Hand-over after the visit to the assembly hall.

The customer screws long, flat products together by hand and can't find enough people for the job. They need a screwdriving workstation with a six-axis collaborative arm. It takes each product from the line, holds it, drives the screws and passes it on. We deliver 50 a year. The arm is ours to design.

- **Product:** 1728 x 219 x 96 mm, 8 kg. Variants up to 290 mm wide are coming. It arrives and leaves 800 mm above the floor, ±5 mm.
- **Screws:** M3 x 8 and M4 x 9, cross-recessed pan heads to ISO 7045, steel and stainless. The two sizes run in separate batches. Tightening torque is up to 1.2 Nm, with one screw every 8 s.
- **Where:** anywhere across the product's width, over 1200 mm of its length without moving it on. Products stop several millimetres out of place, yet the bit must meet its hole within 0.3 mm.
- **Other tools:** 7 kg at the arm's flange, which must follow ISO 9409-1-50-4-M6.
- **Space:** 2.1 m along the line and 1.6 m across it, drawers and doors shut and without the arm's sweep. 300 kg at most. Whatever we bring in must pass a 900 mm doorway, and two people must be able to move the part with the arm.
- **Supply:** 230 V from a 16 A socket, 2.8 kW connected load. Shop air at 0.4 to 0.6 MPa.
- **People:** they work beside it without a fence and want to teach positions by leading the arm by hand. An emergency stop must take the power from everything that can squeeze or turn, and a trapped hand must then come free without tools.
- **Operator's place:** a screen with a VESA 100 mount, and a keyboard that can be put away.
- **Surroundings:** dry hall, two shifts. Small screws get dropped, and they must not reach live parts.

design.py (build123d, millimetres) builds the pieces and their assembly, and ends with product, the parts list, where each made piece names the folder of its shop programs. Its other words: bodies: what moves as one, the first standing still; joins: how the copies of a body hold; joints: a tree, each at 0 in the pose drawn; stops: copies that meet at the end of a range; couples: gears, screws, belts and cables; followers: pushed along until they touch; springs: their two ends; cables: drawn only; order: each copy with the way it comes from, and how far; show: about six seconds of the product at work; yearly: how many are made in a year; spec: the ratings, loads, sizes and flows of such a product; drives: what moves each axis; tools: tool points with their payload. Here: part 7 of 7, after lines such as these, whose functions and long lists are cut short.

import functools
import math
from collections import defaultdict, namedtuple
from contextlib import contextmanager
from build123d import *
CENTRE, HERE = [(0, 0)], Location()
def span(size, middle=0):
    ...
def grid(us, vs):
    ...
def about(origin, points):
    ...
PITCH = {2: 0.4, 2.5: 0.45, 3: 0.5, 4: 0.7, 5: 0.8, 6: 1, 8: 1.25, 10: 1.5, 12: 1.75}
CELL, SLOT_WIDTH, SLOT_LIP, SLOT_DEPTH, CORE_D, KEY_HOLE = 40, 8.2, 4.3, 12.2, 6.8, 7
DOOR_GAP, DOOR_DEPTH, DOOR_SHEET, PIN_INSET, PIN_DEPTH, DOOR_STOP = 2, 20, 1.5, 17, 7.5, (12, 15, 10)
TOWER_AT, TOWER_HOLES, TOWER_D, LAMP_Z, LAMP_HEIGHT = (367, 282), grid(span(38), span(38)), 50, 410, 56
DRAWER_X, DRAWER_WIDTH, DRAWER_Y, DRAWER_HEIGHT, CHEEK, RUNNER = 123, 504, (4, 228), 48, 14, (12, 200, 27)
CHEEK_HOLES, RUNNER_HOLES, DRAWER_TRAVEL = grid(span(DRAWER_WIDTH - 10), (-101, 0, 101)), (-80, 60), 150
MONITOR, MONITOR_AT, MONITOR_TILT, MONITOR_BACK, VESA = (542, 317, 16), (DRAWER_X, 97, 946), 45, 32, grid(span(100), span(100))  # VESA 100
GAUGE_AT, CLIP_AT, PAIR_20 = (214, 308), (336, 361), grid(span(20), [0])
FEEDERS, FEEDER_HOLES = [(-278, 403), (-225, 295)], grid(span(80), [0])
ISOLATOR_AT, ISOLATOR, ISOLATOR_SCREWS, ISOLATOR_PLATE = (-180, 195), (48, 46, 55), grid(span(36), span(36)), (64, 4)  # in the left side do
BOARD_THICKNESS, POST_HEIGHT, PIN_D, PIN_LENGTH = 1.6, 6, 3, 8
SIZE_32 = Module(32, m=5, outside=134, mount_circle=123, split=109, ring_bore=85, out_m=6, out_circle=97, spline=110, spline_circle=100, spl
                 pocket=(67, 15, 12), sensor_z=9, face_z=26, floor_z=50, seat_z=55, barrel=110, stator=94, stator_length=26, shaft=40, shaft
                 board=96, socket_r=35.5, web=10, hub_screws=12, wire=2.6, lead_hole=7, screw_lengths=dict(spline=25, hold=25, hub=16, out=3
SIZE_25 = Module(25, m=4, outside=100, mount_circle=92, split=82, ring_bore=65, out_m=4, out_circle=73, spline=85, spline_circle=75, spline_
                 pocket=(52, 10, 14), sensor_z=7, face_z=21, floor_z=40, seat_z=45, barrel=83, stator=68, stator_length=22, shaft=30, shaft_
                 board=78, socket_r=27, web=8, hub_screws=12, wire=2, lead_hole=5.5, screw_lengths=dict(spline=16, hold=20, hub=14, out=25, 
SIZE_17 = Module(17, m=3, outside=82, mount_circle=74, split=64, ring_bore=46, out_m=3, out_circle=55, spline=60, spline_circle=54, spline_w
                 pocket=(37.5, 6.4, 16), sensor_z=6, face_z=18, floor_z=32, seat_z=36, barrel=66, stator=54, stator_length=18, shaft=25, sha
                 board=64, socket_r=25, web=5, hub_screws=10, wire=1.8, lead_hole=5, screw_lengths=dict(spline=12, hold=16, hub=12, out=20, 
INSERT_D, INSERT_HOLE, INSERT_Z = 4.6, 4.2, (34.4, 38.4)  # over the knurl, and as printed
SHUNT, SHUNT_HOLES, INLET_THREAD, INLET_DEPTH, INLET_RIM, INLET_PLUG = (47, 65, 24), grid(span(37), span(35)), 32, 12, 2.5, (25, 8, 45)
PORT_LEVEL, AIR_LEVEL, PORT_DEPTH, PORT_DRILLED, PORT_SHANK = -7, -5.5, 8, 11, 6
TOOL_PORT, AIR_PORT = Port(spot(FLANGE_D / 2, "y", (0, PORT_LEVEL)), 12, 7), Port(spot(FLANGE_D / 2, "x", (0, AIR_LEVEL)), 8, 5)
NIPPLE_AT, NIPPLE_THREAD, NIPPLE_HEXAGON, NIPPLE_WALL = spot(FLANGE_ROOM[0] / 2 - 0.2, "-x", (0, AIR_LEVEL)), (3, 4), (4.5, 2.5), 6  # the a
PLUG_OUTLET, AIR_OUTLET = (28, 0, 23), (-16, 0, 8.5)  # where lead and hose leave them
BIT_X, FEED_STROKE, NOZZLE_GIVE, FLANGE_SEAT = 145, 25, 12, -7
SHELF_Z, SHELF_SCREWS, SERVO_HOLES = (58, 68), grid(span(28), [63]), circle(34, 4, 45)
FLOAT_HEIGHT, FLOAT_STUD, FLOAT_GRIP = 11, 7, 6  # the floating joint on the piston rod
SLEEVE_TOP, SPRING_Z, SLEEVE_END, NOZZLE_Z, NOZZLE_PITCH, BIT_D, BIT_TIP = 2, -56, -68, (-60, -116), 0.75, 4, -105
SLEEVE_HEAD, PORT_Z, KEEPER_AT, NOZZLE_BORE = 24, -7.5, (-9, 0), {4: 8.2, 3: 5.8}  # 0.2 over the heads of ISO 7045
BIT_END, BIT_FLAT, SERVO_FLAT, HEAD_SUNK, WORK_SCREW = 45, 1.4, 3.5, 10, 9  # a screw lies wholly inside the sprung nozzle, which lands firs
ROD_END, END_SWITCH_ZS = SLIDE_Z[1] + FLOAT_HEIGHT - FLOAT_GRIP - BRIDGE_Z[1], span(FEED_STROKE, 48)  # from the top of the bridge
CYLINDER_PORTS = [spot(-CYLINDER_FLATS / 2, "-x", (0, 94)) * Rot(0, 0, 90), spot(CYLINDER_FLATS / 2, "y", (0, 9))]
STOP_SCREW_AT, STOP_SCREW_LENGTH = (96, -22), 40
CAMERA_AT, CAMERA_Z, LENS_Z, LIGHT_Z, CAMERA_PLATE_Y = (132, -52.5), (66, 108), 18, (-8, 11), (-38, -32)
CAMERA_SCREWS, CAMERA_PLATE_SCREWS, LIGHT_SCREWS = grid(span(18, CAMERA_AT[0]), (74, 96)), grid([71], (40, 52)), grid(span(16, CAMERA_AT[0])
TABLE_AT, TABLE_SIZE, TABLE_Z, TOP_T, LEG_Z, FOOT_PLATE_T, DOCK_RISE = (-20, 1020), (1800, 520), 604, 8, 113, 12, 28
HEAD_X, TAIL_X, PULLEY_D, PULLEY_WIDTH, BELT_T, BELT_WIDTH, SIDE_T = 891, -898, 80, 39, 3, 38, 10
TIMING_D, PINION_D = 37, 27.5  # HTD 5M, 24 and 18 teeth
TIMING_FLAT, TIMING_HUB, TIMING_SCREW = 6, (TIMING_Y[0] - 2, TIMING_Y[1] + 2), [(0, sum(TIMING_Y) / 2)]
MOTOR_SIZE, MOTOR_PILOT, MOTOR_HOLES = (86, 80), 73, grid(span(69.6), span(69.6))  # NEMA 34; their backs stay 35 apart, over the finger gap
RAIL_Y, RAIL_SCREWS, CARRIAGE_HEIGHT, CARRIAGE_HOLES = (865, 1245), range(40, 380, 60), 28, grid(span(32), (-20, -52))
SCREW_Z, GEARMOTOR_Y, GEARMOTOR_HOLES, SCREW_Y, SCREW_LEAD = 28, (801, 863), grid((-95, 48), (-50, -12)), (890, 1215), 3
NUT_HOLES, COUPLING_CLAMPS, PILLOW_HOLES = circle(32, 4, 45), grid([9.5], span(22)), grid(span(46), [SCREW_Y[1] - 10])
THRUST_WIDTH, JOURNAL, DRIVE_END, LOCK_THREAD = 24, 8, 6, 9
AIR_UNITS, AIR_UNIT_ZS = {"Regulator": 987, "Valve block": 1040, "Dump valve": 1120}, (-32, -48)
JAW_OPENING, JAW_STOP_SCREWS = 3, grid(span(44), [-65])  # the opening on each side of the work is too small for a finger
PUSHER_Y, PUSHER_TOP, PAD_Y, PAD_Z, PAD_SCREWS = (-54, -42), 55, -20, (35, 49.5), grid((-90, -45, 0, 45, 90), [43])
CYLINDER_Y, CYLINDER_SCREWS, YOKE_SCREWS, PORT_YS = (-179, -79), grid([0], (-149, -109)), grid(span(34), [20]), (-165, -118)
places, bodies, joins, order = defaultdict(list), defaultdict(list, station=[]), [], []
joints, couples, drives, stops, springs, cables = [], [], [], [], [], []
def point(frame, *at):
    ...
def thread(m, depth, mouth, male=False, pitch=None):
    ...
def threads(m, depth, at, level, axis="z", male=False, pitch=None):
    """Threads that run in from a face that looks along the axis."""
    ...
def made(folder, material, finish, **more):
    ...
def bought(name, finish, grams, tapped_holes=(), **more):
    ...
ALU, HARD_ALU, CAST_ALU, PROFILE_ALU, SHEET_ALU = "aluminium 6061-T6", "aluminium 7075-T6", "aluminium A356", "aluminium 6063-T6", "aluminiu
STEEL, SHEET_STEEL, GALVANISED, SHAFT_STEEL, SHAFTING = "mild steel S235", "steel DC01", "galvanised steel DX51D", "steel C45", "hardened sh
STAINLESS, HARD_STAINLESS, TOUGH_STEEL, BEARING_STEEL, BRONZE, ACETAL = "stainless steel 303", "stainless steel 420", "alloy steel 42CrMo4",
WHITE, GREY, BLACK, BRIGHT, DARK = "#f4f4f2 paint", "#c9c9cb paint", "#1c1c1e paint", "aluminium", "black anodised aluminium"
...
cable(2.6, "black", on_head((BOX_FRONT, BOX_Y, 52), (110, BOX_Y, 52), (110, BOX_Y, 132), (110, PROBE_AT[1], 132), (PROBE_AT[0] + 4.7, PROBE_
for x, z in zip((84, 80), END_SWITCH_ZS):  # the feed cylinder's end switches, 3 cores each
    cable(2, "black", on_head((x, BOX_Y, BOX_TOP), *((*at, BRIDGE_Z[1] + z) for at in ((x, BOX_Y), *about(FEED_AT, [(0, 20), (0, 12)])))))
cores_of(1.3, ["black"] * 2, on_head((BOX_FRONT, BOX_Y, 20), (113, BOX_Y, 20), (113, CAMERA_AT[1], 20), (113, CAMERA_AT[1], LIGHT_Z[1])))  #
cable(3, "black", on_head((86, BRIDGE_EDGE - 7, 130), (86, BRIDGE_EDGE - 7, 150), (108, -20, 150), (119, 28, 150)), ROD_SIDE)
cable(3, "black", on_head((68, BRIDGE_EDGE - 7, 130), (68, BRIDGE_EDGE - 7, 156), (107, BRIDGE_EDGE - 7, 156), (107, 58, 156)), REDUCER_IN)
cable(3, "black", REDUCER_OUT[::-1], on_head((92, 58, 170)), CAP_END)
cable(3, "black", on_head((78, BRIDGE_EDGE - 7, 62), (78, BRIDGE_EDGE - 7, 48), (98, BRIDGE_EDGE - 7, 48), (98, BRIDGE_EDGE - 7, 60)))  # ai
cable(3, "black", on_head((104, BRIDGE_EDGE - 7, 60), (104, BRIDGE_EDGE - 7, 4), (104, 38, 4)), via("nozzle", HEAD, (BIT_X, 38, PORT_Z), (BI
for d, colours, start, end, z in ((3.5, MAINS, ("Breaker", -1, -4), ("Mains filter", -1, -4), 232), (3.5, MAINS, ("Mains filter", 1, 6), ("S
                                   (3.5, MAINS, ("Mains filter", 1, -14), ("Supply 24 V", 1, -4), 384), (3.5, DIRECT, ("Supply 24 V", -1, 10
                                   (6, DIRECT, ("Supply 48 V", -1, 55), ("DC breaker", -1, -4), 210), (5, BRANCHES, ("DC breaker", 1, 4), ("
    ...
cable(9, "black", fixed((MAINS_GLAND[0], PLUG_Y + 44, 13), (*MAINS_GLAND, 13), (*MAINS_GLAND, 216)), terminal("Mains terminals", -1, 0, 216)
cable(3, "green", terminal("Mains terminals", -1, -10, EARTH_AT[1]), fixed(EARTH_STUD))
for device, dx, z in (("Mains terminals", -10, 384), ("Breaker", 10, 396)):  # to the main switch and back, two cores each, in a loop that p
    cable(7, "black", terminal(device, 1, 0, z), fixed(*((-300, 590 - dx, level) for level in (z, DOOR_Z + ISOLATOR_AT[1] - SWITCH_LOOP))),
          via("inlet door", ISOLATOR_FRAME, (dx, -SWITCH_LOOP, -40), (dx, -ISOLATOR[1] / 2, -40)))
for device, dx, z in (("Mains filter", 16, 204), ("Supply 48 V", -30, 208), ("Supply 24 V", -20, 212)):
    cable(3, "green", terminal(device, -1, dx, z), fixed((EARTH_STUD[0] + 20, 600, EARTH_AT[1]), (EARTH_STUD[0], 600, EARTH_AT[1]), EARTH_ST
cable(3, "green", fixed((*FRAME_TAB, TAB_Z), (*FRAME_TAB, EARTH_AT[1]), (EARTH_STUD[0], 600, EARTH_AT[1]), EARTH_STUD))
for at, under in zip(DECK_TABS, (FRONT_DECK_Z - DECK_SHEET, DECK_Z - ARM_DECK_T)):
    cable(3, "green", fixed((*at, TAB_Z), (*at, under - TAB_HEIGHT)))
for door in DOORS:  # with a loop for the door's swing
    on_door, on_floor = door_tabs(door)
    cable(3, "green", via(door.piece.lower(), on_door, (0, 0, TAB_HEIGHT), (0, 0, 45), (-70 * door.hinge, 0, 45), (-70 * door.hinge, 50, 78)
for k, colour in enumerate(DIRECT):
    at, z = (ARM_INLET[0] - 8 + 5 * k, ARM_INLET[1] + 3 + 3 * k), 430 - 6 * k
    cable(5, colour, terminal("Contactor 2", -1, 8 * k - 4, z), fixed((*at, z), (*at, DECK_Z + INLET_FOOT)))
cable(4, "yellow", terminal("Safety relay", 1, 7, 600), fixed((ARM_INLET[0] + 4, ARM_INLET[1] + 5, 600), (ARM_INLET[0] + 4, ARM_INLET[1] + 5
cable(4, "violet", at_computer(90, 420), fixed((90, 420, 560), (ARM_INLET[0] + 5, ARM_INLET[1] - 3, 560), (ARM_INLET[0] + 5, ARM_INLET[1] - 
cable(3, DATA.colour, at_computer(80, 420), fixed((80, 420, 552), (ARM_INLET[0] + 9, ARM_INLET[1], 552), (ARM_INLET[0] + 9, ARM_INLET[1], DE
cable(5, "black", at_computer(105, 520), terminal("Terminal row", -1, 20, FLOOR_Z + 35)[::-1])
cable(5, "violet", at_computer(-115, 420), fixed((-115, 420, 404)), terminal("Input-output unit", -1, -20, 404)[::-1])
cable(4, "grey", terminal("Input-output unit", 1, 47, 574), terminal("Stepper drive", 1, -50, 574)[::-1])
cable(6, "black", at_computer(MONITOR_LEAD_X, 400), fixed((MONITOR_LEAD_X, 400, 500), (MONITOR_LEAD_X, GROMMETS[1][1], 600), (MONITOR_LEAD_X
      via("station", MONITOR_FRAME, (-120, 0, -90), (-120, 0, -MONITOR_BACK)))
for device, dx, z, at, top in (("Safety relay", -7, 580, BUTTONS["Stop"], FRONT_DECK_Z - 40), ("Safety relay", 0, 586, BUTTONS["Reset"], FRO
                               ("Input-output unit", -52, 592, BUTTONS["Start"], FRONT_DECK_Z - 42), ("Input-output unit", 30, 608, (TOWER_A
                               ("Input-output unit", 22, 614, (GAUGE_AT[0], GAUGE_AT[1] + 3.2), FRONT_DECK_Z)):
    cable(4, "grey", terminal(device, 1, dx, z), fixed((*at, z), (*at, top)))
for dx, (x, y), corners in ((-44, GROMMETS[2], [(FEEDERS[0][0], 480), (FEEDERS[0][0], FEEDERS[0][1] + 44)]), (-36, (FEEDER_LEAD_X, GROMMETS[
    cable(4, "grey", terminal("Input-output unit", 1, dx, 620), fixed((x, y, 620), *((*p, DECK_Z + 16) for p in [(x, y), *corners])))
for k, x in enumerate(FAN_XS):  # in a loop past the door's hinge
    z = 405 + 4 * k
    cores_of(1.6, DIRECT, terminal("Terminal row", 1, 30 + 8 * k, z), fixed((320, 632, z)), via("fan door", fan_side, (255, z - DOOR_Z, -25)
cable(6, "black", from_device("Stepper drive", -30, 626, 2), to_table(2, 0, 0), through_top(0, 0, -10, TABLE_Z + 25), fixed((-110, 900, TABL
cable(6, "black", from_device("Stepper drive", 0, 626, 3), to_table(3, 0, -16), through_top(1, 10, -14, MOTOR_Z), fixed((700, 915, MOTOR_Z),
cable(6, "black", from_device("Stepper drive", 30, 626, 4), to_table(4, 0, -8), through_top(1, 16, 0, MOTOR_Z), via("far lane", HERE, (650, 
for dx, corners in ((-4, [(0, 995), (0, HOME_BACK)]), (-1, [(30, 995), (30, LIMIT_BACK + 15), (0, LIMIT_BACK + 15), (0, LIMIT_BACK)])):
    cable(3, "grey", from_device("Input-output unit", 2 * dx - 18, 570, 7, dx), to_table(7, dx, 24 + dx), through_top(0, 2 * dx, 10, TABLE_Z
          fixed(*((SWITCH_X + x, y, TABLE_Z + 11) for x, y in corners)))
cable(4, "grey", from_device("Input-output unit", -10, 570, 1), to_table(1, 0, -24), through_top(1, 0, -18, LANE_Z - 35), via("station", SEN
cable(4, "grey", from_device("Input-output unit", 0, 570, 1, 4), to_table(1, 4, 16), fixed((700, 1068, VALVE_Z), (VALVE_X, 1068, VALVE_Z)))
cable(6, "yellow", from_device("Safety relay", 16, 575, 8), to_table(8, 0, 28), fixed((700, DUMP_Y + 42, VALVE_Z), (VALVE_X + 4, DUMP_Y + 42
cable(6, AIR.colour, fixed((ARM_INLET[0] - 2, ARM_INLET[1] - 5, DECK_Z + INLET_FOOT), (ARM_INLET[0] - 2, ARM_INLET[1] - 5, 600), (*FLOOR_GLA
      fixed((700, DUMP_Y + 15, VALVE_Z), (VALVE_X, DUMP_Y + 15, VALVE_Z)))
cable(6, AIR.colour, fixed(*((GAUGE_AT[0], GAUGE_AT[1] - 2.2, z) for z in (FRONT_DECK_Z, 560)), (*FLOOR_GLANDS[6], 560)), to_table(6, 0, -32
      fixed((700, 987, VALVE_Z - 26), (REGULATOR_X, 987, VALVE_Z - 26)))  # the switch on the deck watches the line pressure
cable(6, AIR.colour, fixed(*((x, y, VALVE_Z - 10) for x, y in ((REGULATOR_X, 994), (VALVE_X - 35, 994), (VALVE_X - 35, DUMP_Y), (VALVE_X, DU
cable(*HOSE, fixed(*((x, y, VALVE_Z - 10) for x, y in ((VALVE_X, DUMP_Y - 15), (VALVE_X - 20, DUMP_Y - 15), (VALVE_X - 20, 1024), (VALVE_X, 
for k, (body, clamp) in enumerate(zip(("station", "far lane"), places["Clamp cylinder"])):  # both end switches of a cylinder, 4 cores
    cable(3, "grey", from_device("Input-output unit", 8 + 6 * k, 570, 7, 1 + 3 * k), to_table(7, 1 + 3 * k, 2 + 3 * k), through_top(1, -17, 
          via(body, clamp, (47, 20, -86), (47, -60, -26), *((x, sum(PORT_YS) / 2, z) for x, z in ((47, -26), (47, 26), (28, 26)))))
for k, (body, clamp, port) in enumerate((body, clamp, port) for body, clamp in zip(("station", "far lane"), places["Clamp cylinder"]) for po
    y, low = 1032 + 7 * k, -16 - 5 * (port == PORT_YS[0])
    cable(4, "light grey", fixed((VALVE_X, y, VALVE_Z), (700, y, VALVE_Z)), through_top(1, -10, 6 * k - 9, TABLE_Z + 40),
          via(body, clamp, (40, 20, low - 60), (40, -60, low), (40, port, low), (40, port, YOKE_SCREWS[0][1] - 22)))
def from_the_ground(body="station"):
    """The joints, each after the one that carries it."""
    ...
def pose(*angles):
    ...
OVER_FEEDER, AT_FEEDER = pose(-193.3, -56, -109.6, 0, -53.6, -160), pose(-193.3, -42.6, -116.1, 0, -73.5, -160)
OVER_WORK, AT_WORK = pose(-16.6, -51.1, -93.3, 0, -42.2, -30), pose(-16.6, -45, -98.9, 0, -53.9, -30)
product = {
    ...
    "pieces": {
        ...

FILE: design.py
        "Flat cam": made("flat_cam", STEEL, "zinc steel"),
        "Cranked cam": made("cranked_cam", STEEL, "zinc steel"),
        "Fan plate": made("fan_plate", SHEET_STEEL, BLACK),
        "Electrical panel": made("electrical_panel", GALVANISED, "zinc steel"),
        "Cabinet roof": made("cabinet_roof", GALVANISED, "zinc steel"),
        "Front deck": made("front_deck", SHEET_STEEL, WHITE),
        "Arm deck": made("arm_deck", STEEL, WHITE),
        "Drawer tray": made("drawer_tray", SHEET_STEEL, "#3a3b3d paint"),
        "Drawer front": made("drawer_front", SHEET_STEEL, "#3a3b3d paint"),
        "Drawer cheek": made("drawer_cheek", SHEET_STEEL, GREY),
        "Drawer hood": made("drawer_hood", STEEL, WHITE),
        "Monitor column": made("monitor_column", STEEL, WHITE),
        "Monitor plate": made("monitor_plate", STEEL, WHITE),
        "Dock post": made("dock_post", PROFILE_ALU, BRIGHT),
        "Left dock plate": made("left_dock_plate", ALU, BRIGHT),
        "Right dock plate": made("right_dock_plate", ALU, BRIGHT),
        "Dock bar": made("dock_bar", ALU, BRIGHT),
        "Pin case": bought("weld-on retracting hinge pin 6 mm", GREY, 45, material=STEEL),
        "Door pin": bought("weld-on retracting hinge pin 6 mm", "steel", 10),
        "Door washer": {"bought": "ISO7089 M6"},
        "Lock case": bought("flush quarter-turn cabinet lock with detent", "chrome", 90, threads(22, 14, CENTRE, 0, male=True, pitch=1)),
        "Lock handle": bought("flush quarter-turn cabinet lock with detent", "chrome", 60, threads(6, 11.7, CENTRE, -DOOR_DEPTH - 2.7, "-z")),
        "Panel nut": bought("panel nut M22x1", "nickel", 6, threads(22, 4, CENTRE, 4, pitch=1)),
        "Cabinet foot": bought("levelling foot 120, M30x2", "zinc steel", 2000, threads(30, 120, CENTRE, 160, male=True, pitch=2)),
        "Foot nut": bought("thin lock nut M30x2", "zinc steel", 110, threads(30, 15, CENTRE, 15, pitch=2)),
        "Castor fork": bought("plate castor 75, 130 kg", "zinc steel", 480),
        "Castor wheel": bought("plate castor 75, 130 kg", "#8d8fa6 plastic", 170),
        "Fan": bought("axial fan 120 x 25, 24 V 3 W, with finger guard", "black plastic", 160),
        "DIN rail": bought("DIN rail 35 x 7.5, 570 long", "zinc steel", 190),
        "Isolator": bought("main switch for door mounting, 2-pole 230 V 25 A, shrouded terminals", "light grey plastic", 170, threads(4, 9, ISOLATOR_SCREWS, -DOOR_SHEET)),
        "Isolator plate": bought("padlockable rotary door handle 64 x 64", "yellow plastic", 20),
        "Isolator knob": bought("padlockable rotary door handle 64 x 64", "red plastic", 15),
        "Mains terminals": bought("shrouded terminal block 230 V 25 A, 3 ways", "light grey plastic", 60),
        "Breaker": bought("circuit breaker 2-pole 230 V C16", "light grey plastic", 220),
        "Mains filter": bought("mains filter 230 V 16 A", "aluminium", 350),
        "Supply 48 V": bought("power supply 230 V to 48 V 50 A, 75 A peak, fan-cooled, with mounting feet", "aluminium", 3900),
        "Contactor": bought("safety contactor 3-pole 48 V 65 A with mirror contact, coil 24 V", "dark grey plastic", 900),
        "Supply 24 V": bought("power supply 230 V to 24 V 10 A", "aluminium", 1000),
        "Terminal row": bought("fused terminal block 24 V, 16 ways", "light grey plastic", 200),
        "DC breaker": bought("DC circuit breaker 48 V, curve C, poles of 50 A and 16 A", "light grey plastic", 220),
        "Safety relay": bought("two-channel safety relay 24 V", "yellow plastic", 190),
        "Input-output unit": bought("fieldbus I/O unit 24 V, 16 in, 16 out in two separately fed groups", "dark grey plastic", 350),
        "Stepper drive": bought("three-axis stepper driver 48 V 6 A", "black plastic", 800),
        "Computer": bought("fanless industrial computer 24 V 90 W", "dark grey paint", 3800),
        "Toothed lock washer": bought("toothed lock washer M4", "zinc steel", 0.2),
        "Earth lug": bought("earth terminal lug M4", "brass", 2, material="brass"),
        "Earth tab": bought("weld-on earth lug with 6.3 mm blade", "steel", 1.5, material=STEEL),
        "Rivet nut M3": bought("knurled rivet nut M3, thin head", "zinc steel", 0.7, threads(3, 5, CENTRE, -3)),
        "Rivet nut M4": bought("knurled rivet nut M4, thin head", "zinc steel", 1.1, threads(4, 6, CENTRE, -4)),
        "Rivet nut M5": bought("knurled rivet nut M5, thin head", "zinc steel", 1.6, threads(5, 7, CENTRE, -5)),
        "Mains plug": bought("earthed mains plug 230 V 16 A", "black plastic", 45),
        "Cable gland": bought("cable gland M20x1.5 with clamp", "black plastic", 12, threads(20, 9, CENTRE, 0, male=True, pitch=1.5)),
        "Feeder M3": bought("screw feeder for M3 x 8, 24 V", GREY, 1900, threads(5, 10, FEEDER_HOLES, 0, "-z")),
        "Feeder M4": bought("screw feeder for M4 x 9, 24 V", GREY, 1900, threads(5, 10, FEEDER_HOLES, 0, "-z")),
        "Grommet": bought("star-slit cable grommet 44", "black rubber", 8, material="rubber"),
        "Blind grommet": bought("blind grommet 44", "black rubber", 8, material="rubber"),
        "Deck grommet": bought("membrane grommet 44 for two leads of 4 and 6 mm", "black rubber", 8, material="rubber"),
        "Lead grommet": bought("membrane grommet 20 for leads of 3 to 5 mm", "black rubber", 2, material="rubber EPDM"),
        "Plug grommet": bought("membrane grommet 44 for 28 mm", "black rubber", 7, material="rubber EPDM"),
        "Deck spacer": bought("spacer sleeve 5.3 x 10 x 16", "zinc steel", 7),
        "Stop guard": bought("emergency stop shroud 80", "#d9c400 plastic", 35),
        "Stop switch": bought("emergency stop switch 22 mm, two break contacts, 24 V", "black plastic", 45, threads(22, 16, CENTRE, 0, male=True, pitch=1)),
        "Stop cap": bought("emergency stop switch 22 mm, two break contacts, 24 V", "#f00000 plastic", 15),
        "Reset switch": bought("push button switch 22 mm, yellow, 24 V", "chrome", 35, threads(22, 16, CENTRE, 0, male=True, pitch=1)),
        "Reset cap": bought("push button switch 22 mm, yellow, 24 V", "#f0e400 plastic", 3),
        "Start switch": bought("push button switch 22 mm, green, 24 V", "chrome", 35, threads(22, 16, CENTRE, 0, male=True, pitch=1)),
        "Start cap": bought("push button switch 22 mm, green, 24 V", "#00e020 plastic", 3),
        "Vacuum switch": bought("digital pressure and vacuum switch 24 V, -0.1 to 1 MPa", "white plastic", 60, threads(3, 7, PAIR_20, 0, "-z")),
        "Conduit clip": bought("conduit holder 28", "black plastic", 25),
        "Runner inner": bought("ball-bearing drawer slide 200", "zinc steel", 70, threads(3, 7, grid(RUNNER_HOLES, [0]), 0, "-x")),
        "Runner outer": bought("ball-bearing drawer slide 200", "zinc steel", 110, threads(3, 4.9, grid(RUNNER_HOLES, [0]), RUNNER[0], "x")),
        "Keyboard": bought("wireless keyboard", "black plastic", 450),
        "Monitor": bought("24 inch monitor 24 V 25 W, VESA 100", "#424244 plastic", 3100, threads(4, 10, VESA, -MONITOR_BACK, "-z")),
        "Tower pole": bought("signal tower base 50 on a pole, 24 V", GREY, 420, threads(40, 8, CENTRE, LAMP_Z, pitch=2)),
        "Green lamp": bought("signal tower tier, green", "#089a2c plastic", 60, LAMP_THREADS),
        "Yellow lamp": bought("signal tower tier, yellow", "#c8b800 plastic", 60, LAMP_THREADS),
        "Red lamp": bought("signal tower tier, red", "#b00808 plastic", 60, LAMP_THREADS),
        "Tower cap": bought("signal tower end cap", "white plastic", 12, LAMP_THREADS[:1]),
        "Slot nut M6": bought("slot nut M6 for 8 mm slots", "zinc steel", 11, threads(6, 8, CENTRE, -2.3)),
        "Base": made("base", CAST_ALU, WHITE),
        "Shoulder": made("shoulder", CAST_ALU, WHITE),
        "Upper arm": made("upper_arm", CAST_ALU, WHITE),
        "Elbow": made("elbow", CAST_ALU, WHITE),
        "Forearm": made("forearm", CAST_ALU, WHITE),
        "Wrist": made("wrist", CAST_ALU, WHITE),
        "Shoulder cover": made("shoulder_cover", "PA12", WHITE),
        "Shoulder gasket": bought("self-adhesive EPDM foam tape 2 mm, 500 long", "black rubber", 0.3, material="foam"),
        "Root cover": made("root_cover", "PA12", WHITE),
        "Root gasket": bought("self-adhesive EPDM foam tape 2 mm, 590 long", "black rubber", 0.3, material="foam"),
        "Tip cover": made("tip_cover", "PA12", WHITE),
        "Tip gasket": bought("self-adhesive EPDM foam tape 2 mm, 535 long", "black rubber", 0.3, material="foam"),
        "Elbow cover": made("elbow_cover", "PA12", WHITE),
        "Elbow gasket": bought("self-adhesive EPDM foam tape 2 mm, 410 long", "black rubber", 0.3, material="foam"),
        "Forearm cover": made("forearm_cover", "PA12", WHITE),
        "Forearm gasket": bought("self-adhesive EPDM foam tape 2 mm, 380 long", "black rubber", 0.3, material="foam"),
        "Wrist cap": made("wrist_cap", "PA12", WHITE),
        "Wrist gasket": bought("self-adhesive EPDM foam tape 2 mm, 340 long", "black rubber", 0.3, material="foam"),
        "Base panel": made("base_panel", "PA12", WHITE),
        "Base lid": made("base_lid", SHEET_STEEL, "zinc steel"),
        "Control board": made("control_board", "FR4", "green plastic"),
        "Tool board": made("tool_board", "FR4", "green plastic"),
        "Board liner": made("board_liner", "PET", "white plastic"),
        "Roll hub": made("roll_hub", ALU, BRIGHT),
        "Seam band": made("seam_band", "silicone", "#f4f4f2 plastic"),
        "Tool flange": made("tool_flange", ALU, BRIGHT),
        "Drag key": bought("self-adhesive membrane key 48 x 26, 24 V", "#f4f4f2 plastic", 4),
        "Threaded insert": bought("knurled heat-set insert M3", "brass", 0.3, threads(3, INSERT_Z[1] - INSERT_Z[0], CENTRE, INSERT_Z[1])),
        "Tool socket": bought("sealed hybrid panel connector M12, Y-coded, 4 x 6 A and 4 signals", "nickel", 12,
                              threads(12, PORT_SHANK, CENTRE, 0, male=True, pitch=1) + threads(12, 9, CENTRE, 12, male=True, pitch=1)),
        "Tool plug": bought("angled hybrid cable plug M12, Y-coded", "black plastic", 16, threads(12, 8, CENTRE, 12, pitch=1)),
        "Air elbow": bought("push-in male elbow fitting M8x1 for 4 mm hose", "nickel", 8, threads(8, PORT_SHANK, CENTRE, 0, male=True, pitch=1)),
        "Hose nipple": bought("barbed fitting M3 for 3 x 2 hose", "nickel", 0.5, threads(*NIPPLE_THREAD, CENTRE, 0, male=True)),
        "Brake resistor": bought("aluminium-clad braking resistor 2 ohm, pulse duty, 500 J", "aluminium", 115),
        "Thermal switch": bought("thermal switch 24 V, opens at 100 degrees C", "black plastic", 2),
        "Base connector": bought("keyed hybrid panel connector M32, 2 x 70 A, 8 signals and air", "nickel", 55,
                                 threads(INLET_THREAD, INLET_DEPTH, CENTRE, 0, male=True, pitch=1.5) + threads(INLET_PLUG[0], INLET_PLUG[1] + 2, CENTRE, INLET_RIM, pitch=1)),
        "Inlet nut": bought("lock nut M32x1.5", "nickel", 13, threads(INLET_THREAD, 5, CENTRE, 5, pitch=1.5)),
        "Arm plug": bought("keyed hybrid cable connector, 2 x 70 A, 8 signals and air", "nickel", 90, threads(*INLET_PLUG[:2], CENTRE, 0, male=True, pitch=1)),
        "Connector nut": bought("lock nut M20x1.5", "nickel", 6, threads(20, 4, CENTRE, 4, pitch=1.5)),
        "Read head": bought("dual-track magnetic encoder read head, 19 bit", "black plastic", 1),
        "Board post": bought("hexagon spacer M3 x 6 + 5, male-female", "brass", 1.3, threads(3, 5, CENTRE, 0, male=True) + threads(3, 5.4, CENTRE, POST_HEIGHT)),
        "Dowel 3x8": {"bought": "ISO2338 3x8"},
        "Seam ring 150": made("seam_ring_150", "PET", "black plastic"),
        "Seam foam 150": made("seam_foam_150", "foam", "black rubber"),
        "Seam ring 110": made("seam_ring_110", "PET", "black plastic"),
        "Seam foam 110": made("seam_foam_110", "foam", "black rubber"),
        "Seam ring 108": made("seam_ring_108", "PET", "black plastic"),
        "Seam foam 108": made("seam_foam_108", "foam", "black rubber"),
        "Seam ring 100": made("seam_ring_100", "PET", "black plastic"),
        "Seam foam 100": made("seam_foam_100", "foam", "black rubber"),
        "Motor housing 32": made("motor_housing_32", ALU, BRIGHT),
        "End plate 32": made("end_plate_32", ALU, BRIGHT),
        "Motor shaft 32": made("motor_shaft_32", STAINLESS, "stainless steel"),
        "Bearing retainer 32": made("bearing_retainer_32", SHEET_STEEL, "zinc steel"),
        "Seal sleeve 32": made("seal_sleeve_32", BEARING_STEEL, "steel"),
        "Torque sensor 32": made("torque_sensor_32", HARD_ALU, BRIGHT),
        "Output tube 32": made("output_tube_32", HARD_ALU, BRIGHT),
        "Shield 32": made("shield_32", SHEET_STEEL, "zinc steel"),
        "Drive board 32": made("drive_board_32", "FR4", "green plastic"),
        "Circular spline 32": bought("strain wave reducer set, size 32, 100:1, hollow", "steel", 420),
        "Flexspline 32": bought("strain wave reducer set, size 32, 100:1, hollow", "steel", 150, flexspline_threads(SIZE_32)),
        "Wave generator 32": bought("strain wave reducer set, size 32, 100:1, hollow", "steel", 320),
        "Roller bearing 32 inner": bought("sealed crossed roller bearing 85x134x17 with mounting holes", "steel", 420, roller_threads(SIZE_32)),
        "Roller bearing 32 outer": bought("sealed crossed roller bearing 85x134x17 with mounting holes", "steel", 560),
        "Stator 32": bought("frameless servo motor 48 V 700 W", "copper", 700),
        "Rotor 32": bought("frameless servo motor 48 V 700 W", "blackened steel", 230),
        "Brake 32": bought("spring-applied disc brake 24 V 2.5 Nm", "blackened steel", 430, threads(3, 7, SIZE_32.post_holes, SIZE_32.shield_z)),
        "Brake disc 32": bought("spring-applied disc brake 24 V 2.5 Nm", "steel", 30),
        "Grease seal 32": bought("radial shaft seal 45x52x4", "black rubber", 4, material="rubber NBR"),
        "Gear O-ring 32": {"bought": "ORING 108.4x1"},
        "Lead sleeve 32": bought(f"insulating cable bush {SIZE_32.lead_hole} mm", "black plastic", 0.4),
        "Tube liner 32": bought("slit PTFE sleeving 17.5 x 0.3, 126 long, with flared ends", "white plastic", 4.4, material="PTFE", flexible=True),
        "Gauge ring 32": bought("potted strain gauge bridge with amplifier on a foil ring, size 32", "#c8862a plastic", 20),
        "Wave spring 32": bought("wave spring washer for a 52 bearing bore, 2.5 high when free", "blackened steel", 1, material="spring steel", flexible=True),
        "Motor encoder 32": bought("magnetic encoder ring on hub, motor side, size 32", "dark grey plastic", 10),
        "Output encoder 32": bought("magnetic encoder ring on hub, output side, size 32", "dark grey plastic", 4),
        "Shaft bearing 32 inner": bought("deep groove ball bearing 6808-2RS C3", "steel", 12),
        "Tube bearing 32 inner": bought("thin section ball bearing 6704-2RS C3", "steel", 2),
        "Shaft bearing 32 outer": bought("deep groove ball bearing 6808-2RS C3", "steel", 21),
        "Tube bearing 32 outer": bought("thin section ball bearing 6704-2RS C3", "steel", 4),
        "Motor housing 25": made("motor_housing_25", ALU, BRIGHT),
        "End plate 25": made("end_plate_25", ALU, BRIGHT),
        "Motor shaft 25": made("motor_shaft_25", STAINLESS, "stainless steel"),
        "Bearing retainer 25": made("bearing_retainer_25", SHEET_STEEL, "zinc steel"),
        "Seal sleeve 25": made("seal_sleeve_25", BEARING_STEEL, "steel"),
        "Torque sensor 25": made("torque_sensor_25", HARD_ALU, BRIGHT),
        "Output tube 25": made("output_tube_25", HARD_ALU, BRIGHT),
        "Shield 25": made("shield_25", SHEET_STEEL, "zinc steel"),
        "Drive board 25": made("drive_board_25", "FR4", "green plastic"),
        "Circular spline 25": bought("strain wave reducer set, size 25, 100:1, hollow", "steel", 195),
        "Flexspline 25": bought("strain wave reducer set, size 25, 100:1, hollow", "steel", 80, flexspline_threads(SIZE_25)),
        "Wave generator 25": bought("strain wave reducer set, size 25, 100:1, hollow", "steel", 145),
        "Roller bearing 25 inner": bought("sealed crossed roller bearing 65x100x14 with mounting holes", "steel", 185, roller_threads(SIZE_25)),
        "Roller bearing 25 outer": bought("sealed crossed roller bearing 65x100x14 with mounting holes", "steel", 240),
        "Stator 25": bought("frameless servo motor 48 V 400 W", "copper", 310),
        "Rotor 25": bought("frameless servo motor 48 V 400 W", "blackened steel", 110),
        "Brake 25": bought("spring-applied disc brake 24 V 1.2 Nm", "blackened steel", 250, threads(3, 7, SIZE_25.post_holes, SIZE_25.shield_z)),
        "Brake disc 25": bought("spring-applied disc brake 24 V 1.2 Nm", "steel", 20),
        "Grease seal 25": bought("radial shaft seal 35x42x4", "black rubber", 4, material="rubber NBR"),
        "Gear O-ring 25": {"bought": "ORING 83.4x1"},
        "Lead sleeve 25": bought(f"insulating cable bush {SIZE_25.lead_hole} mm", "black plastic", 0.3),
        "Tube liner 25": bought("slit PTFE sleeving 14.5 x 0.3, 112 long, with flared ends", "white plastic", 3.2, material="PTFE", flexible=True),
        "Gauge ring 25": bought("potted strain gauge bridge with amplifier on a foil ring, size 25", "#c8862a plastic", 9),
        "Wave spring 25": bought("wave spring washer for a 42 bearing bore, 2.5 high when free", "blackened steel", 0.7, material="spring steel", flexible=True),
        "Motor encoder 25": bought("magnetic encoder ring on hub, motor side, size 25", "dark grey plastic", 10),
        "Output encoder 25": bought("magnetic encoder ring on hub, output side, size 25", "dark grey plastic", 3),
        "Shaft bearing 25 inner": bought("deep groove ball bearing 6806-2RS C3", "steel", 9),
        "Tube bearing 25 inner": bought("thin section ball bearing 6703-2RS C3", "steel", 2),
        "Shaft bearing 25 outer": bought("deep groove ball bearing 6806-2RS C3", "steel", 15),
        "Tube bearing 25 outer": bought("thin section ball bearing 6703-2RS C3", "steel", 2),
        "Motor housing 17": made("motor_housing_17", ALU, BRIGHT),
        "End plate 17": made("end_plate_17", ALU, BRIGHT),
        "Motor shaft 17": made("motor_shaft_17", STAINLESS, "stainless steel"),
        "Bearing retainer 17": made("bearing_retainer_17", SHEET_STEEL, "zinc steel"),
        "Seal sleeve 17": made("seal_sleeve_17", BEARING_STEEL, "steel"),
        "Torque sensor 17": made("torque_sensor_17", HARD_ALU, BRIGHT),
        "Output tube 17": made("output_tube_17", HARD_ALU, BRIGHT),
        "Shield 17": made("shield_17", SHEET_STEEL, "zinc steel"),
        "Drive board 17": made("drive_board_17", "FR4", "green plastic"),
        "Circular spline 17": bought("strain wave reducer set, size 17, 100:1, hollow", "steel", 65),
        "Flexspline 17": bought("strain wave reducer set, size 17, 100:1, hollow", "steel", 35, flexspline_threads(SIZE_17)),
        "Wave generator 17": bought("strain wave reducer set, size 17, 100:1, hollow", "steel", 50),
        "Roller bearing 17 inner": bought("sealed crossed roller bearing 46x82x12 with mounting holes", "steel", 125, roller_threads(SIZE_17)),
        "Roller bearing 17 outer": bought("sealed crossed roller bearing 46x82x12 with mounting holes", "steel", 165),
        "Stator 17": bought("frameless servo motor 48 V 150 W", "copper", 150),
        "Rotor 17": bought("frameless servo motor 48 V 150 W", "blackened steel", 55),
        "Brake 17": bought("spring-applied disc brake 24 V 0.5 Nm", "blackened steel", 140, threads(3, 7, SIZE_17.post_holes, SIZE_17.shield_z)),
        "Brake disc 17": bought("spring-applied disc brake 24 V 0.5 Nm", "steel", 14),
        "Grease seal 17": bought("radial shaft seal 30x37x4", "black rubber", 4, material="rubber NBR"),
        "Gear O-ring 17": {"bought": "ORING 58.4x1"},
        "Lead sleeve 17": bought(f"insulating cable bush {SIZE_17.lead_hole} mm", "black plastic", 0.2),
        "Tube liner 17": bought("slit PTFE sleeving 9.5 x 0.3, 100 long, with flared ends", "white plastic", 1.9, material="PTFE", flexible=True),
        "Gauge ring 17": bought("potted strain gauge bridge with amplifier on a foil ring, size 17", "#c8862a plastic", 4),
        "Wave spring 17": bought("wave spring washer for a 37 bearing bore, 2.5 high when free", "blackened steel", 0.6, material="spring steel", flexible=True),
        "Motor encoder 17": bought("magnetic encoder ring on hub, motor side, size 17", "dark grey plastic", 10),
        "Output encoder 17": bought("magnetic encoder ring on hub, output side, size 17", "dark grey plastic", 2),
        "Shaft bearing 17 inner": bought("deep groove ball bearing 6805-2RS C3", "steel", 8),
        "Tube bearing 17 inner": bought("thin section ball bearing 6701-2RS C3", "steel", 1),
        "Shaft bearing 17 outer": bought("deep groove ball bearing 6805-2RS C3", "steel", 13),
        "Tube bearing 17 outer": bought("thin section ball bearing 6701-2RS C3", "steel", 2),
        "Flange plate": made("flange_plate", ALU, DARK),
        "Upright": made("upright", ALU, DARK),
        "Slide plate": made("slide_plate", ALU, DARK),
        "Servo shelf": made("servo_shelf", ALU, DARK),
        "Nozzle holder": made("nozzle_holder", ALU, DARK),
        "Cylinder bridge": made("cylinder_bridge", ALU, DARK),
        "Bridge pillar": made("bridge_pillar", ALU, DARK),
        "Camera plate": made("camera_plate", ALU, DARK),
        "Probe flag": made("probe_flag", SHEET_STEEL, "zinc steel"),
        "Vacuum sleeve": made("vacuum_sleeve", TOUGH_STEEL, "nickel", threads=threads(8, 13, CENTRE, SLEEVE_END, "-z", True, NOZZLE_PITCH)),
        "Bit guide": made("bit_guide", BRONZE, "bronze"),
        "Nozzle": made("nozzle", HARD_STAINLESS, "stainless steel", threads=threads(8, 10, CENTRE, NOZZLE_Z[0], pitch=NOZZLE_PITCH)),
        "Nozzle M3": made("nozzle_m3", HARD_STAINLESS, "stainless steel", threads=threads(8, 10, CENTRE, NOZZLE_Z[0], pitch=NOZZLE_PITCH)),
        "Change tray": made("change_tray", "PA12", "white plastic"),
        "Nozzle spring": made("nozzle_spring", "spring steel", "steel"),
        "Bit coupling": made("bit_coupling", STAINLESS, "stainless steel"),
        "Bit": bought("hardened driver bit PH2, 4 x 150, shank with flat", "blackened steel", 14),
        "Bit M3": bought("hardened driver bit PH1, 4 x 150, shank with flat", "blackened steel", 14),
        "Dowel 3x24": {"bought": "ISO2338 3x24"},
        "Bit O-ring": {"bought": "ORING 3.75x1.8"},
        "Dry bush": bought("dry plain bush 10 x 12 x 20", "bronze", 5),
        "Adjusting nut": {"bought": "ISO4035 M8x0.75"},
        "Cylinder nut": bought("cylinder mounting nut M10x1", "zinc steel", 3, threads(10, 4, CENTRE, 4, pitch=1)),
        "Rod nut": {"bought": "ISO4035 M5"},
        "Floating joint": bought("short floating joint M5 for cylinder rods", "zinc steel", 9, threads(5, FLOAT_STUD, CENTRE, 0, male=True) + threads(5, FLOAT_GRIP + 1.5, CENTRE, FLOAT_HEIGHT)),
        "Vacuum fitting": bought("hose fitting M5", "brass", 2, threads(5, 4, CENTRE, 0, male=True)),
        "Dowel 6x12": {"bought": "ISO2338 6x12"},
        "Dowel 6x20": {"bought": "ISO2338 6x20"},
        "Feed rail": bought("linear guide MGN12H, 100 long", "steel", 65),
        "Feed carriage": bought("linear guide MGN12H, 100 long", "steel", 54, threads(3, 4.5, grid(span(20), span(20)), 13)),
        "Servo": bought("servo motor 40 mm, 48 V 100 W, with drive and 5:1 gearhead", "#565a6c paint", 720, threads(3, 8, SERVO_HOLES, SHELF_Z[1], "-z")),
        "Servo shaft": bought("servo motor 40 mm, 48 V 100 W, with drive and 5:1 gearhead", "steel", 17),
        "Feed cylinder": bought("round air cylinder 16 x 25 with end switches", "stainless steel", 65,
                                threads(10, 15, CENTRE, 0, male=True, pitch=1) + [thread(5, 5, port) for port in CYLINDER_PORTS]),
        "Feed piston": bought("round air cylinder 16 x 25 with end switches", "chrome", 18, threads(5, 10, CENTRE, ROD_END, "-z", True)),
        "Flow control": bought("meter-out flow control elbow M5 for 3 mm hose", "nickel", 7, threads(5, 4, CENTRE, 0, male=True)),
        "Feed reducer": bought("miniature pressure reducer with return check, 0.1 to 0.6 MPa, for 3 mm hose", "black plastic", 20),
        "Stop screw": bought("stop screw M6 x 40 with urethane tip", "blackened steel", 7, threads(6, STOP_SCREW_LENGTH, CENTRE, 0, male=True)),
        "Stop nut": {"bought": "ISO4035 M6", "finish": "zinc steel"},
        "Height probe": bought("displacement sensor 8 mm with sprung plunger, 30 mm stroke, 24 V", "stainless steel", 40, threads(8, 10, CENTRE, 0, male=True)),
        "Probe rod": bought("displacement sensor 8 mm with sprung plunger, 30 mm stroke, 24 V", "stainless steel", 5),
        "Camera": bought("smart camera 29 x 29, C-mount, 24 V, single-pair Ethernet", BLACK, 80, threads(25.4, 5, CENTRE, CAMERA_Z[0], "-z", pitch=0.794) + threads(3, 5, about((-CAMERA_AT[0], 0), CAMERA_SCREWS), 14.5, "y")),
        "Lens": bought("C-mount lens 16 mm", BLACK, 70, threads(25.4, 4, CENTRE, CAMERA_Z[0] + 4, male=True, pitch=0.794)),
        "Ring light": bought("LED ring light 50, 24 V 3 W", BLACK, 50),
        "Head box": bought("CAN input-output box with 48 to 24 V 2 A converter and self-resetting outputs", BLACK, 40),
        "Feed valve": bought("5/2 solenoid valve 24 V, 0.6 MPa", GREY, 60),
        "Ejector": bought("vacuum ejector with valve and pickup switch, 24 V", "#3c3a34 plastic", 45),
        "Leg": made("leg", PROFILE_ALU, BRIGHT),
        "Long rail": made("long_rail", PROFILE_ALU, BRIGHT),
        "Upper end rail": made("upper_end_rail", PROFILE_ALU, BRIGHT),
        "Lower end rail": made("lower_end_rail", PROFILE_ALU, BRIGHT),
        "Beam": made("beam", PROFILE_ALU, BRIGHT),
        "Side guide": made("side_guide", PROFILE_ALU, BRIGHT),
        "Table top": made("table_top", ALU, BRIGHT),
        "Foot plate": made("foot_plate", ALU, BRIGHT, threads=threads(12, FOOT_PLATE_T, CENTRE, 0)),
        "Dock bracket": made("dock_bracket", STEEL, "zinc steel"),
        "Near stand": made("near_stand", ALU, BRIGHT),
        "Far stand": made("far_stand", ALU, BRIGHT),
        "Nut plate": made("nut_plate", ALU, BRIGHT),
        "Tail plate": made("tail_plate", ALU, BRIGHT),
        "Head plate": made("head_plate", ALU, BRIGHT),
        "Near motor plate": made("near_motor_plate", ALU, BRIGHT),
        "Far motor plate": made("far_motor_plate", ALU, BRIGHT),
        "Drive pulley": made("drive_pulley", ALU, BRIGHT),
        "Drive shaft": made("drive_shaft", SHAFT_STEEL, "blackened steel"),
        "Tail pulley": made("tail_pulley", ALU, BRIGHT),
        "Tail axle": made("tail_axle", SHAFT_STEEL, "blackened steel"),
        "Near belt guard": made("near_belt_guard", "PA12", "#a9adbf paint"),
        "Far belt guard": made("far_belt_guard", "PA12", "#a9adbf paint"),
        "Guide bracket": made("guide_bracket", STEEL, "zinc steel"),
        "Sensor bracket": made("sensor_bracket", SHEET_STEEL, "zinc steel"),
        "Valve plate": made("valve_plate", SHEET_ALU, BRIGHT),
        "Clamp bar": made("clamp_bar", ALU, BRIGHT),
        "Clamp base": made("clamp_base", ALU, BRIGHT),
        "Bush block": made("bush_block", ALU, BRIGHT),
        "Guide rod": made("guide_rod", SHAFTING, "chrome"),
        "Pusher": made("pusher", ALU, BRIGHT),
        "Clamp pad": made("clamp_pad", ACETAL, "#c4cbe0 plastic"),
        "Near jaw stop": made("near_jaw_stop", ALU, BRIGHT),
        "Far jaw stop": made("far_jaw_stop", ALU, BRIGHT),
        "Table foot": bought("levelling foot 100, M12", "zinc steel", 520, threads(12, 95, CENTRE, 135, male=True)),
        "Nut M12": {"bought": "ISO4035 M12"},
        "Width rail": bought("linear guide EGH20, 380 long", "steel", 790),
        "Width carriage": bought("linear guide EGH20, 380 long", "steel", 240, threads(5, 7.5, grid(span(32), span(32)), CARRIAGE_HEIGHT)),
        "Width gearmotor": bought("right-angle stepper gearmotor NEMA 23, 48 V, 2 Nm", "#a9adbf paint", 1900, threads(5, 10, GEARMOTOR_HOLES, -SCREW_Z, "-z")),
        "Width gearmotor shaft": bought("right-angle stepper gearmotor NEMA 23, 48 V, 2 Nm", "steel", 50),
        "Width coupling": bought("clamping shaft coupling 12 x 6", "aluminium", 55, threads(4, 8, COUPLING_CLAMPS, -0.6, "y")),
        "Lead screw": bought("lead screw Tr12x3 with machined ends and flange nut", "steel", 200, threads(JOURNAL, LOCK_THREAD + 1, CENTRE, 1 - THRUST_WIDTH / 2, male=True, pitch=1)),
        "Lead nut": bought("lead screw Tr12x3 with machined ends and flange nut", "bronze", 110),
        "Pillow block": bought("pillow block with plain bush, 8", "aluminium", 70),
        "Fixed bearing": bought("fixed-side support unit 8 with paired angular contact ball bearings, 1.6 kN", "aluminium", 130),
        "Fixed bearing inner": bought("fixed-side support unit 8 with paired angular contact ball bearings, 1.6 kN", "steel", 20),
        "Bearing nut": bought("self-locking bearing nut M8x1", "blackened steel", 6, threads(JOURNAL, 6.5, CENTRE, 6.5, pitch=1)),
        "Home switch": bought("inductive proximity sensor 24 V, 4 mm on all metals", "light grey plastic", 15),
        "Width stop": made("width_stop", ALU, BRIGHT),
        "Pulley bearing inner": {"bought": "BEARING 6002"},
        "Pulley bearing outer": {"bought": "BEARING 6002"},
        "Conveyor belt": bought("endless polyurethane conveyor belt 38 x 3", "#00e000 plastic", 520, material="TPU"),
        "Timing belt": bought("timing belt HTD 375-5M-15", "black rubber", 22, material="rubber"),
        "Timing pulley": bought("timing pulley HTD 5M, 24 teeth, bore 14", "aluminium", 50, threads(5, TIMING_D / 2 - 7, TIMING_SCREW, TIMING_D / 2, "x")),
        "Motor pulley": bought("timing pulley HTD 5M, 18 teeth, bore 14", "steel", 75, threads(5, PINION_D / 2 - 7, TIMING_SCREW, PINION_D / 2, "x")),
        "Belt motor": bought("stepper motor NEMA 34, 48 V, 4.5 Nm", "#77758f paint", 2300, threads(6, 12, MOTOR_HOLES, CELL / 2)),
        "Belt motor shaft": bought("stepper motor NEMA 34, 48 V, 4.5 Nm", "steel", 90),
        "Spacer 20": bought("spacer sleeve 6.4 x 14 x 20", "aluminium", 7),
        "Washer M6": {"bought": "ISO7089 M6"},
        "Spacer 24": bought("spacer sleeve 6.4 x 14 x 24", "aluminium", 8),
        "Product sensor": bought("photoelectric sensor 24 V", "#6a5a5e plastic", 20),

        "Sensor window": bought("photoelectric sensor 24 V", "#f00018 plastic", 1),
        "Valve block": bought("manifold with two 5/2 solenoid valves 24 V and a pressure reducer, 0.6 MPa", "#38303a plastic", 420, threads(4, 9, grid([0], AIR_UNIT_ZS), 0, "x")),
        "Regulator": bought("filter-regulator with shut-off and inlet coupling, 0.6 MPa", "light grey plastic", 160, threads(4, 9, grid([0], AIR_UNIT_ZS), 0, "x")),
        "Dump valve": bought("monitored 3/2 soft-start and exhaust solenoid valve 24 V, 0.6 MPa", "#38303a plastic", 210, threads(4, 9, grid([0], AIR_UNIT_ZS), 0, "x")),
        "Ball bush": bought("flanged linear ball bush LMK16", "steel", 110),
        "Clamp cylinder": bought("twin-rod air cylinder 16 x 20 with end switches and flow controls", WHITE, 290),
        "Clamp piston": bought("twin-rod air cylinder 16 x 20 with end switches and flow controls", "steel", 110, threads(4, 9, YOKE_SCREWS, PUSHER_Y[0], "y")),
        "Workpiece": bought("the customer's product, 1728 x 219 x 96", "#00f4f8 plastic", 8000, prop=True),
        "Button screw M3x6": {"bought": "ISO7380 M3x6"},
        "Button screw M3x8": {"bought": "ISO7380 M3x8"},
        "Button screw M3x10": {"bought": "ISO7380 M3x10"},
        "Button screw M3x12": {"bought": "ISO7380 M3x12"},
        "Button screw M3x14": {"bought": "ISO7380 M3x14"},
        "Button screw M3x20": {"bought": "ISO7380 M3x20"},
        "Button screw M4x10": {"bought": "ISO7380 M4x10"},
        "Button screw M4x12": {"bought": "ISO7380 M4x12"},
        "Button screw M5x10": {"bought": "ISO7380 M5x10"},
        "Button screw M5x12": {"bought": "ISO7380 M5x12"},
        "Button screw M5x30": {"bought": "ISO7380 M5x30"},
        "Button screw M6x12": {"bought": "ISO7380 M6x12"},
        "Button screw M6x14": {"bought": "ISO7380 M6x14"},
        "Button screw M6x16": {"bought": "ISO7380 M6x16"},
        "Button screw M6x20": {"bought": "ISO7380 M6x20"},
        "Button screw M6x40": {"bought": "ISO7380 M6x40"},
        "Button screw M8x16": {"bought": "ISO7380 M8x16"},
        "Button screw M8x25": {"bought": "ISO7380 M8x25"},
        "Cap screw M2x5": {"bought": "ISO4762 M2x5"},
        "Cap screw M3x10": {"bought": "ISO4762 M3x10"},
        "Cap screw M3x12": {"bought": "ISO4762 M3x12"},
        "Cap screw M3x16": {"bought": "ISO4762 M3x16"},
        "Cap screw M3x20": {"bought": "ISO4762 M3x20"},
        "Cap screw M3x35": {"bought": "ISO4762 M3x35"},
        "Cap screw M4x12": {"bought": "ISO4762 M4x12"},
        "Cap screw M4x14": {"bought": "ISO4762 M4x14"},
        "Cap screw M4x16": {"bought": "ISO4762 M4x16"},
        "Cap screw M4x20": {"bought": "ISO4762 M4x20"},
        "Cap screw M4x25": {"bought": "ISO4762 M4x25"},
        "Cap screw M4x45": {"bought": "ISO4762 M4x45"},
        "Cap screw M5x16": {"bought": "ISO4762 M5x16"},
        "Cap screw M5x20": {"bought": "ISO4762 M5x20"},
        "Cap screw M5x25": {"bought": "ISO4762 M5x25"},
        "Cap screw M5x55": {"bought": "ISO4762 M5x55"},
        "Cap screw M6x16": {"bought": "ISO4762 M6x16"},
        "Cap screw M6x22": {"bought": "ISO4762 M6x22"},
        "Cap screw M6x25": {"bought": "ISO4762 M6x25"},
        "Cap screw M6x30": {"bought": "ISO4762 M6x30"},
        "Cap screw M6x45": {"bought": "ISO4762 M6x45"},
        "Cap screw M8x16": {"bought": "ISO4762 M8x16"},
        "Cap screw M8x20": {"bought": "ISO4762 M8x20"},
        "Cap screw M8x25": {"bought": "ISO4762 M8x25"},
        "Cap screw M10x25": {"bought": "ISO4762 M10x25"},
        "Countersunk screw M2x6": {"bought": "ISO10642 M2x6"},
        "Countersunk screw M4x12": {"bought": "ISO10642 M4x12"},
        "Countersunk screw M3x20": {"bought": "ISO10642 M3x20"},
        "Countersunk screw M8x16": {"bought": "ISO10642 M8x16"},
        "Countersunk screw M8x20": {"bought": "ISO10642 M8x20"},
        "Set screw M4x4": {"bought": "ISO4026 M4x4"},
        "Set screw M4x6": {"bought": "ISO4026 M4x6"},
        "Set screw M5x6": {"bought": "ISO4026 M5x6"},
        "Set screw M5x8": {"bought": "ISO4026 M5x8"},
    },
    "bodies": bodies,
    "joins": joins,
    "joints": from_the_ground(),
    "couples": couples,
    "followers": followers,
    "drives": drives,
    "stops": stops,
    "springs": springs,
    "order": order,
    # Rails: 230 V 16 A from the plug through Mains terminals, Isolator, Breaker and Mains filter to both supplies. Earth (green) has a stud of its own on the panel,
    # and welded tabs on the frame, both decks and all four doors; arm and conveyor carry only extra-low voltage.
    # 48 V 50 A (75 A peak) from Supply 48 V through DC breaker and both Contactors: 50 A to the arm (red, black), 16 A to the Stepper drive; curve C bears five times that
    # in a surge. All six joints at rated torque and full speed take 41 A. At peak torque J1 and J2 take 31 A each, J3 14.7 A, each wrist joint 6.7 A and the head 7 A;
    # the Control board plans each move within 65 A for all together. In braking, it switches the Brake resistor in at 55 V: 27 A, 1500 W.
    # The Computer spaces the work so that Supply 48 V averages no more than 47 A.
    # 24 V 10 A from Supply 24 V through the fused Terminal row to Computer and Monitor, Safety relay, Input-output unit and fans; only the two torque-off channels go to the arm,
    # and in the same yellow lead a loop through the Thermal switch, which lies in one of the stop button's two channels.
    # One wire (black) ties the minus of both rails together: the torque-off channels and the Computer's RS-485 link return through it.
    # J1 to J6: each motor (orange), brake (blue; pulsed to 24 V), torque sensor (white) and pair of encoders (Read head) is on the joint's own Drive board;
    # the boards hang on the Control board by 48 V and by CAN with two torque-off channels (violet). The plugs bear 69 A as far as J2, and 46 A at J3, where 22 A pass
    # at rated load and 42 A at all peaks together. A 25 A fuse on J3's board feeds wrist and head (16 A rated, 27 A at all peaks) through four pins a pole.
    # The motors of J1 to J3 are on Mega-Fit plugs of 23 A a pin, J1 and J2 with two pins a phase. The wrist motors' leads are AWG18 in PTFE, on JST VH plugs of 10 A a pin.
    # The Tool board feeds the Head box through an 8 A fuse and the Tool socket, and this the servo with its own drive (6 A peak), camera, ring light, probe, feed valve,
    # feed end switches, and the ejector with its pickup switch (black). The camera's Ethernet pair (green) runs through Head box, Tool socket and arm to the Computer.
    # Belt and width motors: Stepper drive (black). Start button, tower, feeders, sensors, width and clamp switches and clamp valves: Input-output unit (grey, several cores each).
    # The stop and reset buttons go to the Safety relay (grey; its other signal leads are yellow). It drops both Contactors, the torque-off channels, the Dump valve and the output group of clamp
    # valves and feeders, reads Contactors and Dump valve back, and reports to the Input-output unit. The Contactors are the only source of arm and head, so the
    # screwdriver is dead too; all brakes close and all three cylinders go slack, so that the nozzle can be lifted off a hand.
    # A brake opens only while both torque-off channels let its motor hold the joint. The Drag key therefore works only after the reset, with the arm's weight on the
    # motors; the encoders are absolute, so no homing comes first.
    # Air: from the Regulator through the Dump valve to the clamps' valves, and through the arm to the Hose nipple, the flange's drilling and the Air elbow (light blue).
    "cables": cables,
    "tools": [{"on": "Tool flange-1", "at": point(HEAD, 0, 0, 0), "payload_kg": 7}],  # the 3 kg head is part of these 7, not on top of them
    # The mass is an estimate: 27 kg of arm, with head, cabinet and conveyor.
    "spec": {"grams": 270000, "volts": 230, "watts": 2800, "mates": [["Tool flange-1", "PCD 50"], ["Monitor plate-1", "VESA 100"]],
             "flows": [{"of": "air", "bar": 0.6, "in": point(BIT_FRAME, 0, 0, NOZZLE_Z[1] + 1), "out": point(BIT_FRAME, 0, SLEEVE_HEAD / 2 + 9, PORT_Z)},  # suction, 0.6 bar below the air outside
                       {"of": "air", "bar": 6, "in": point(FLANGE_FRAME * NIPPLE_AT, 0, 0, NIPPLE_HEXAGON[1] + 3), "out": point(FLANGE_FRAME * AIR_PORT.at * Pos(*AIR_OUTLET), 1, 0, 0)}]},
    # The far jaw presses the work against the near one; the arm fetches a screw from the feeder, sets it and drives it home; the belts carry the work on.
    "show": [{"move": {"near clamp": JAW_OPENING, "far clamp": JAW_OPENING, **pose(-25, -56, -95, 25, -42, -40)}, "seconds": 0.8},
             {"move": OVER_FEEDER, "seconds": 1.1},
             {"move": AT_FEEDER, "seconds": 0.3},
             {"move": {"feed": FEED_STROKE}, "seconds": 0.35},
             {"move": {"feed": 0, **OVER_FEEDER}, "seconds": 0.3},
             {"move": OVER_WORK, "seconds": 1.2},
             {"move": {"feed": FEED_STROKE - WORK_SCREW, "nozzle": HEAD_SUNK - WORK_SCREW, **AT_WORK}, "seconds": 0.4},
             {"move": {"feed": FEED_STROKE, "nozzle": HEAD_SUNK, "spindle": round(360 * WORK_SCREW / PITCH[4])}, "seconds": 1.6},
             {"move": {"feed": 0, "nozzle": 0, "near clamp": 0, "far clamp": 0, **OVER_WORK}, "seconds": 0.4},
             {"move": {"near belt": 270, "far belt": 270, "workpiece": round(math.radians(270) * (PULLEY_D / 2 + BELT_T))}, "seconds": 1}],
}
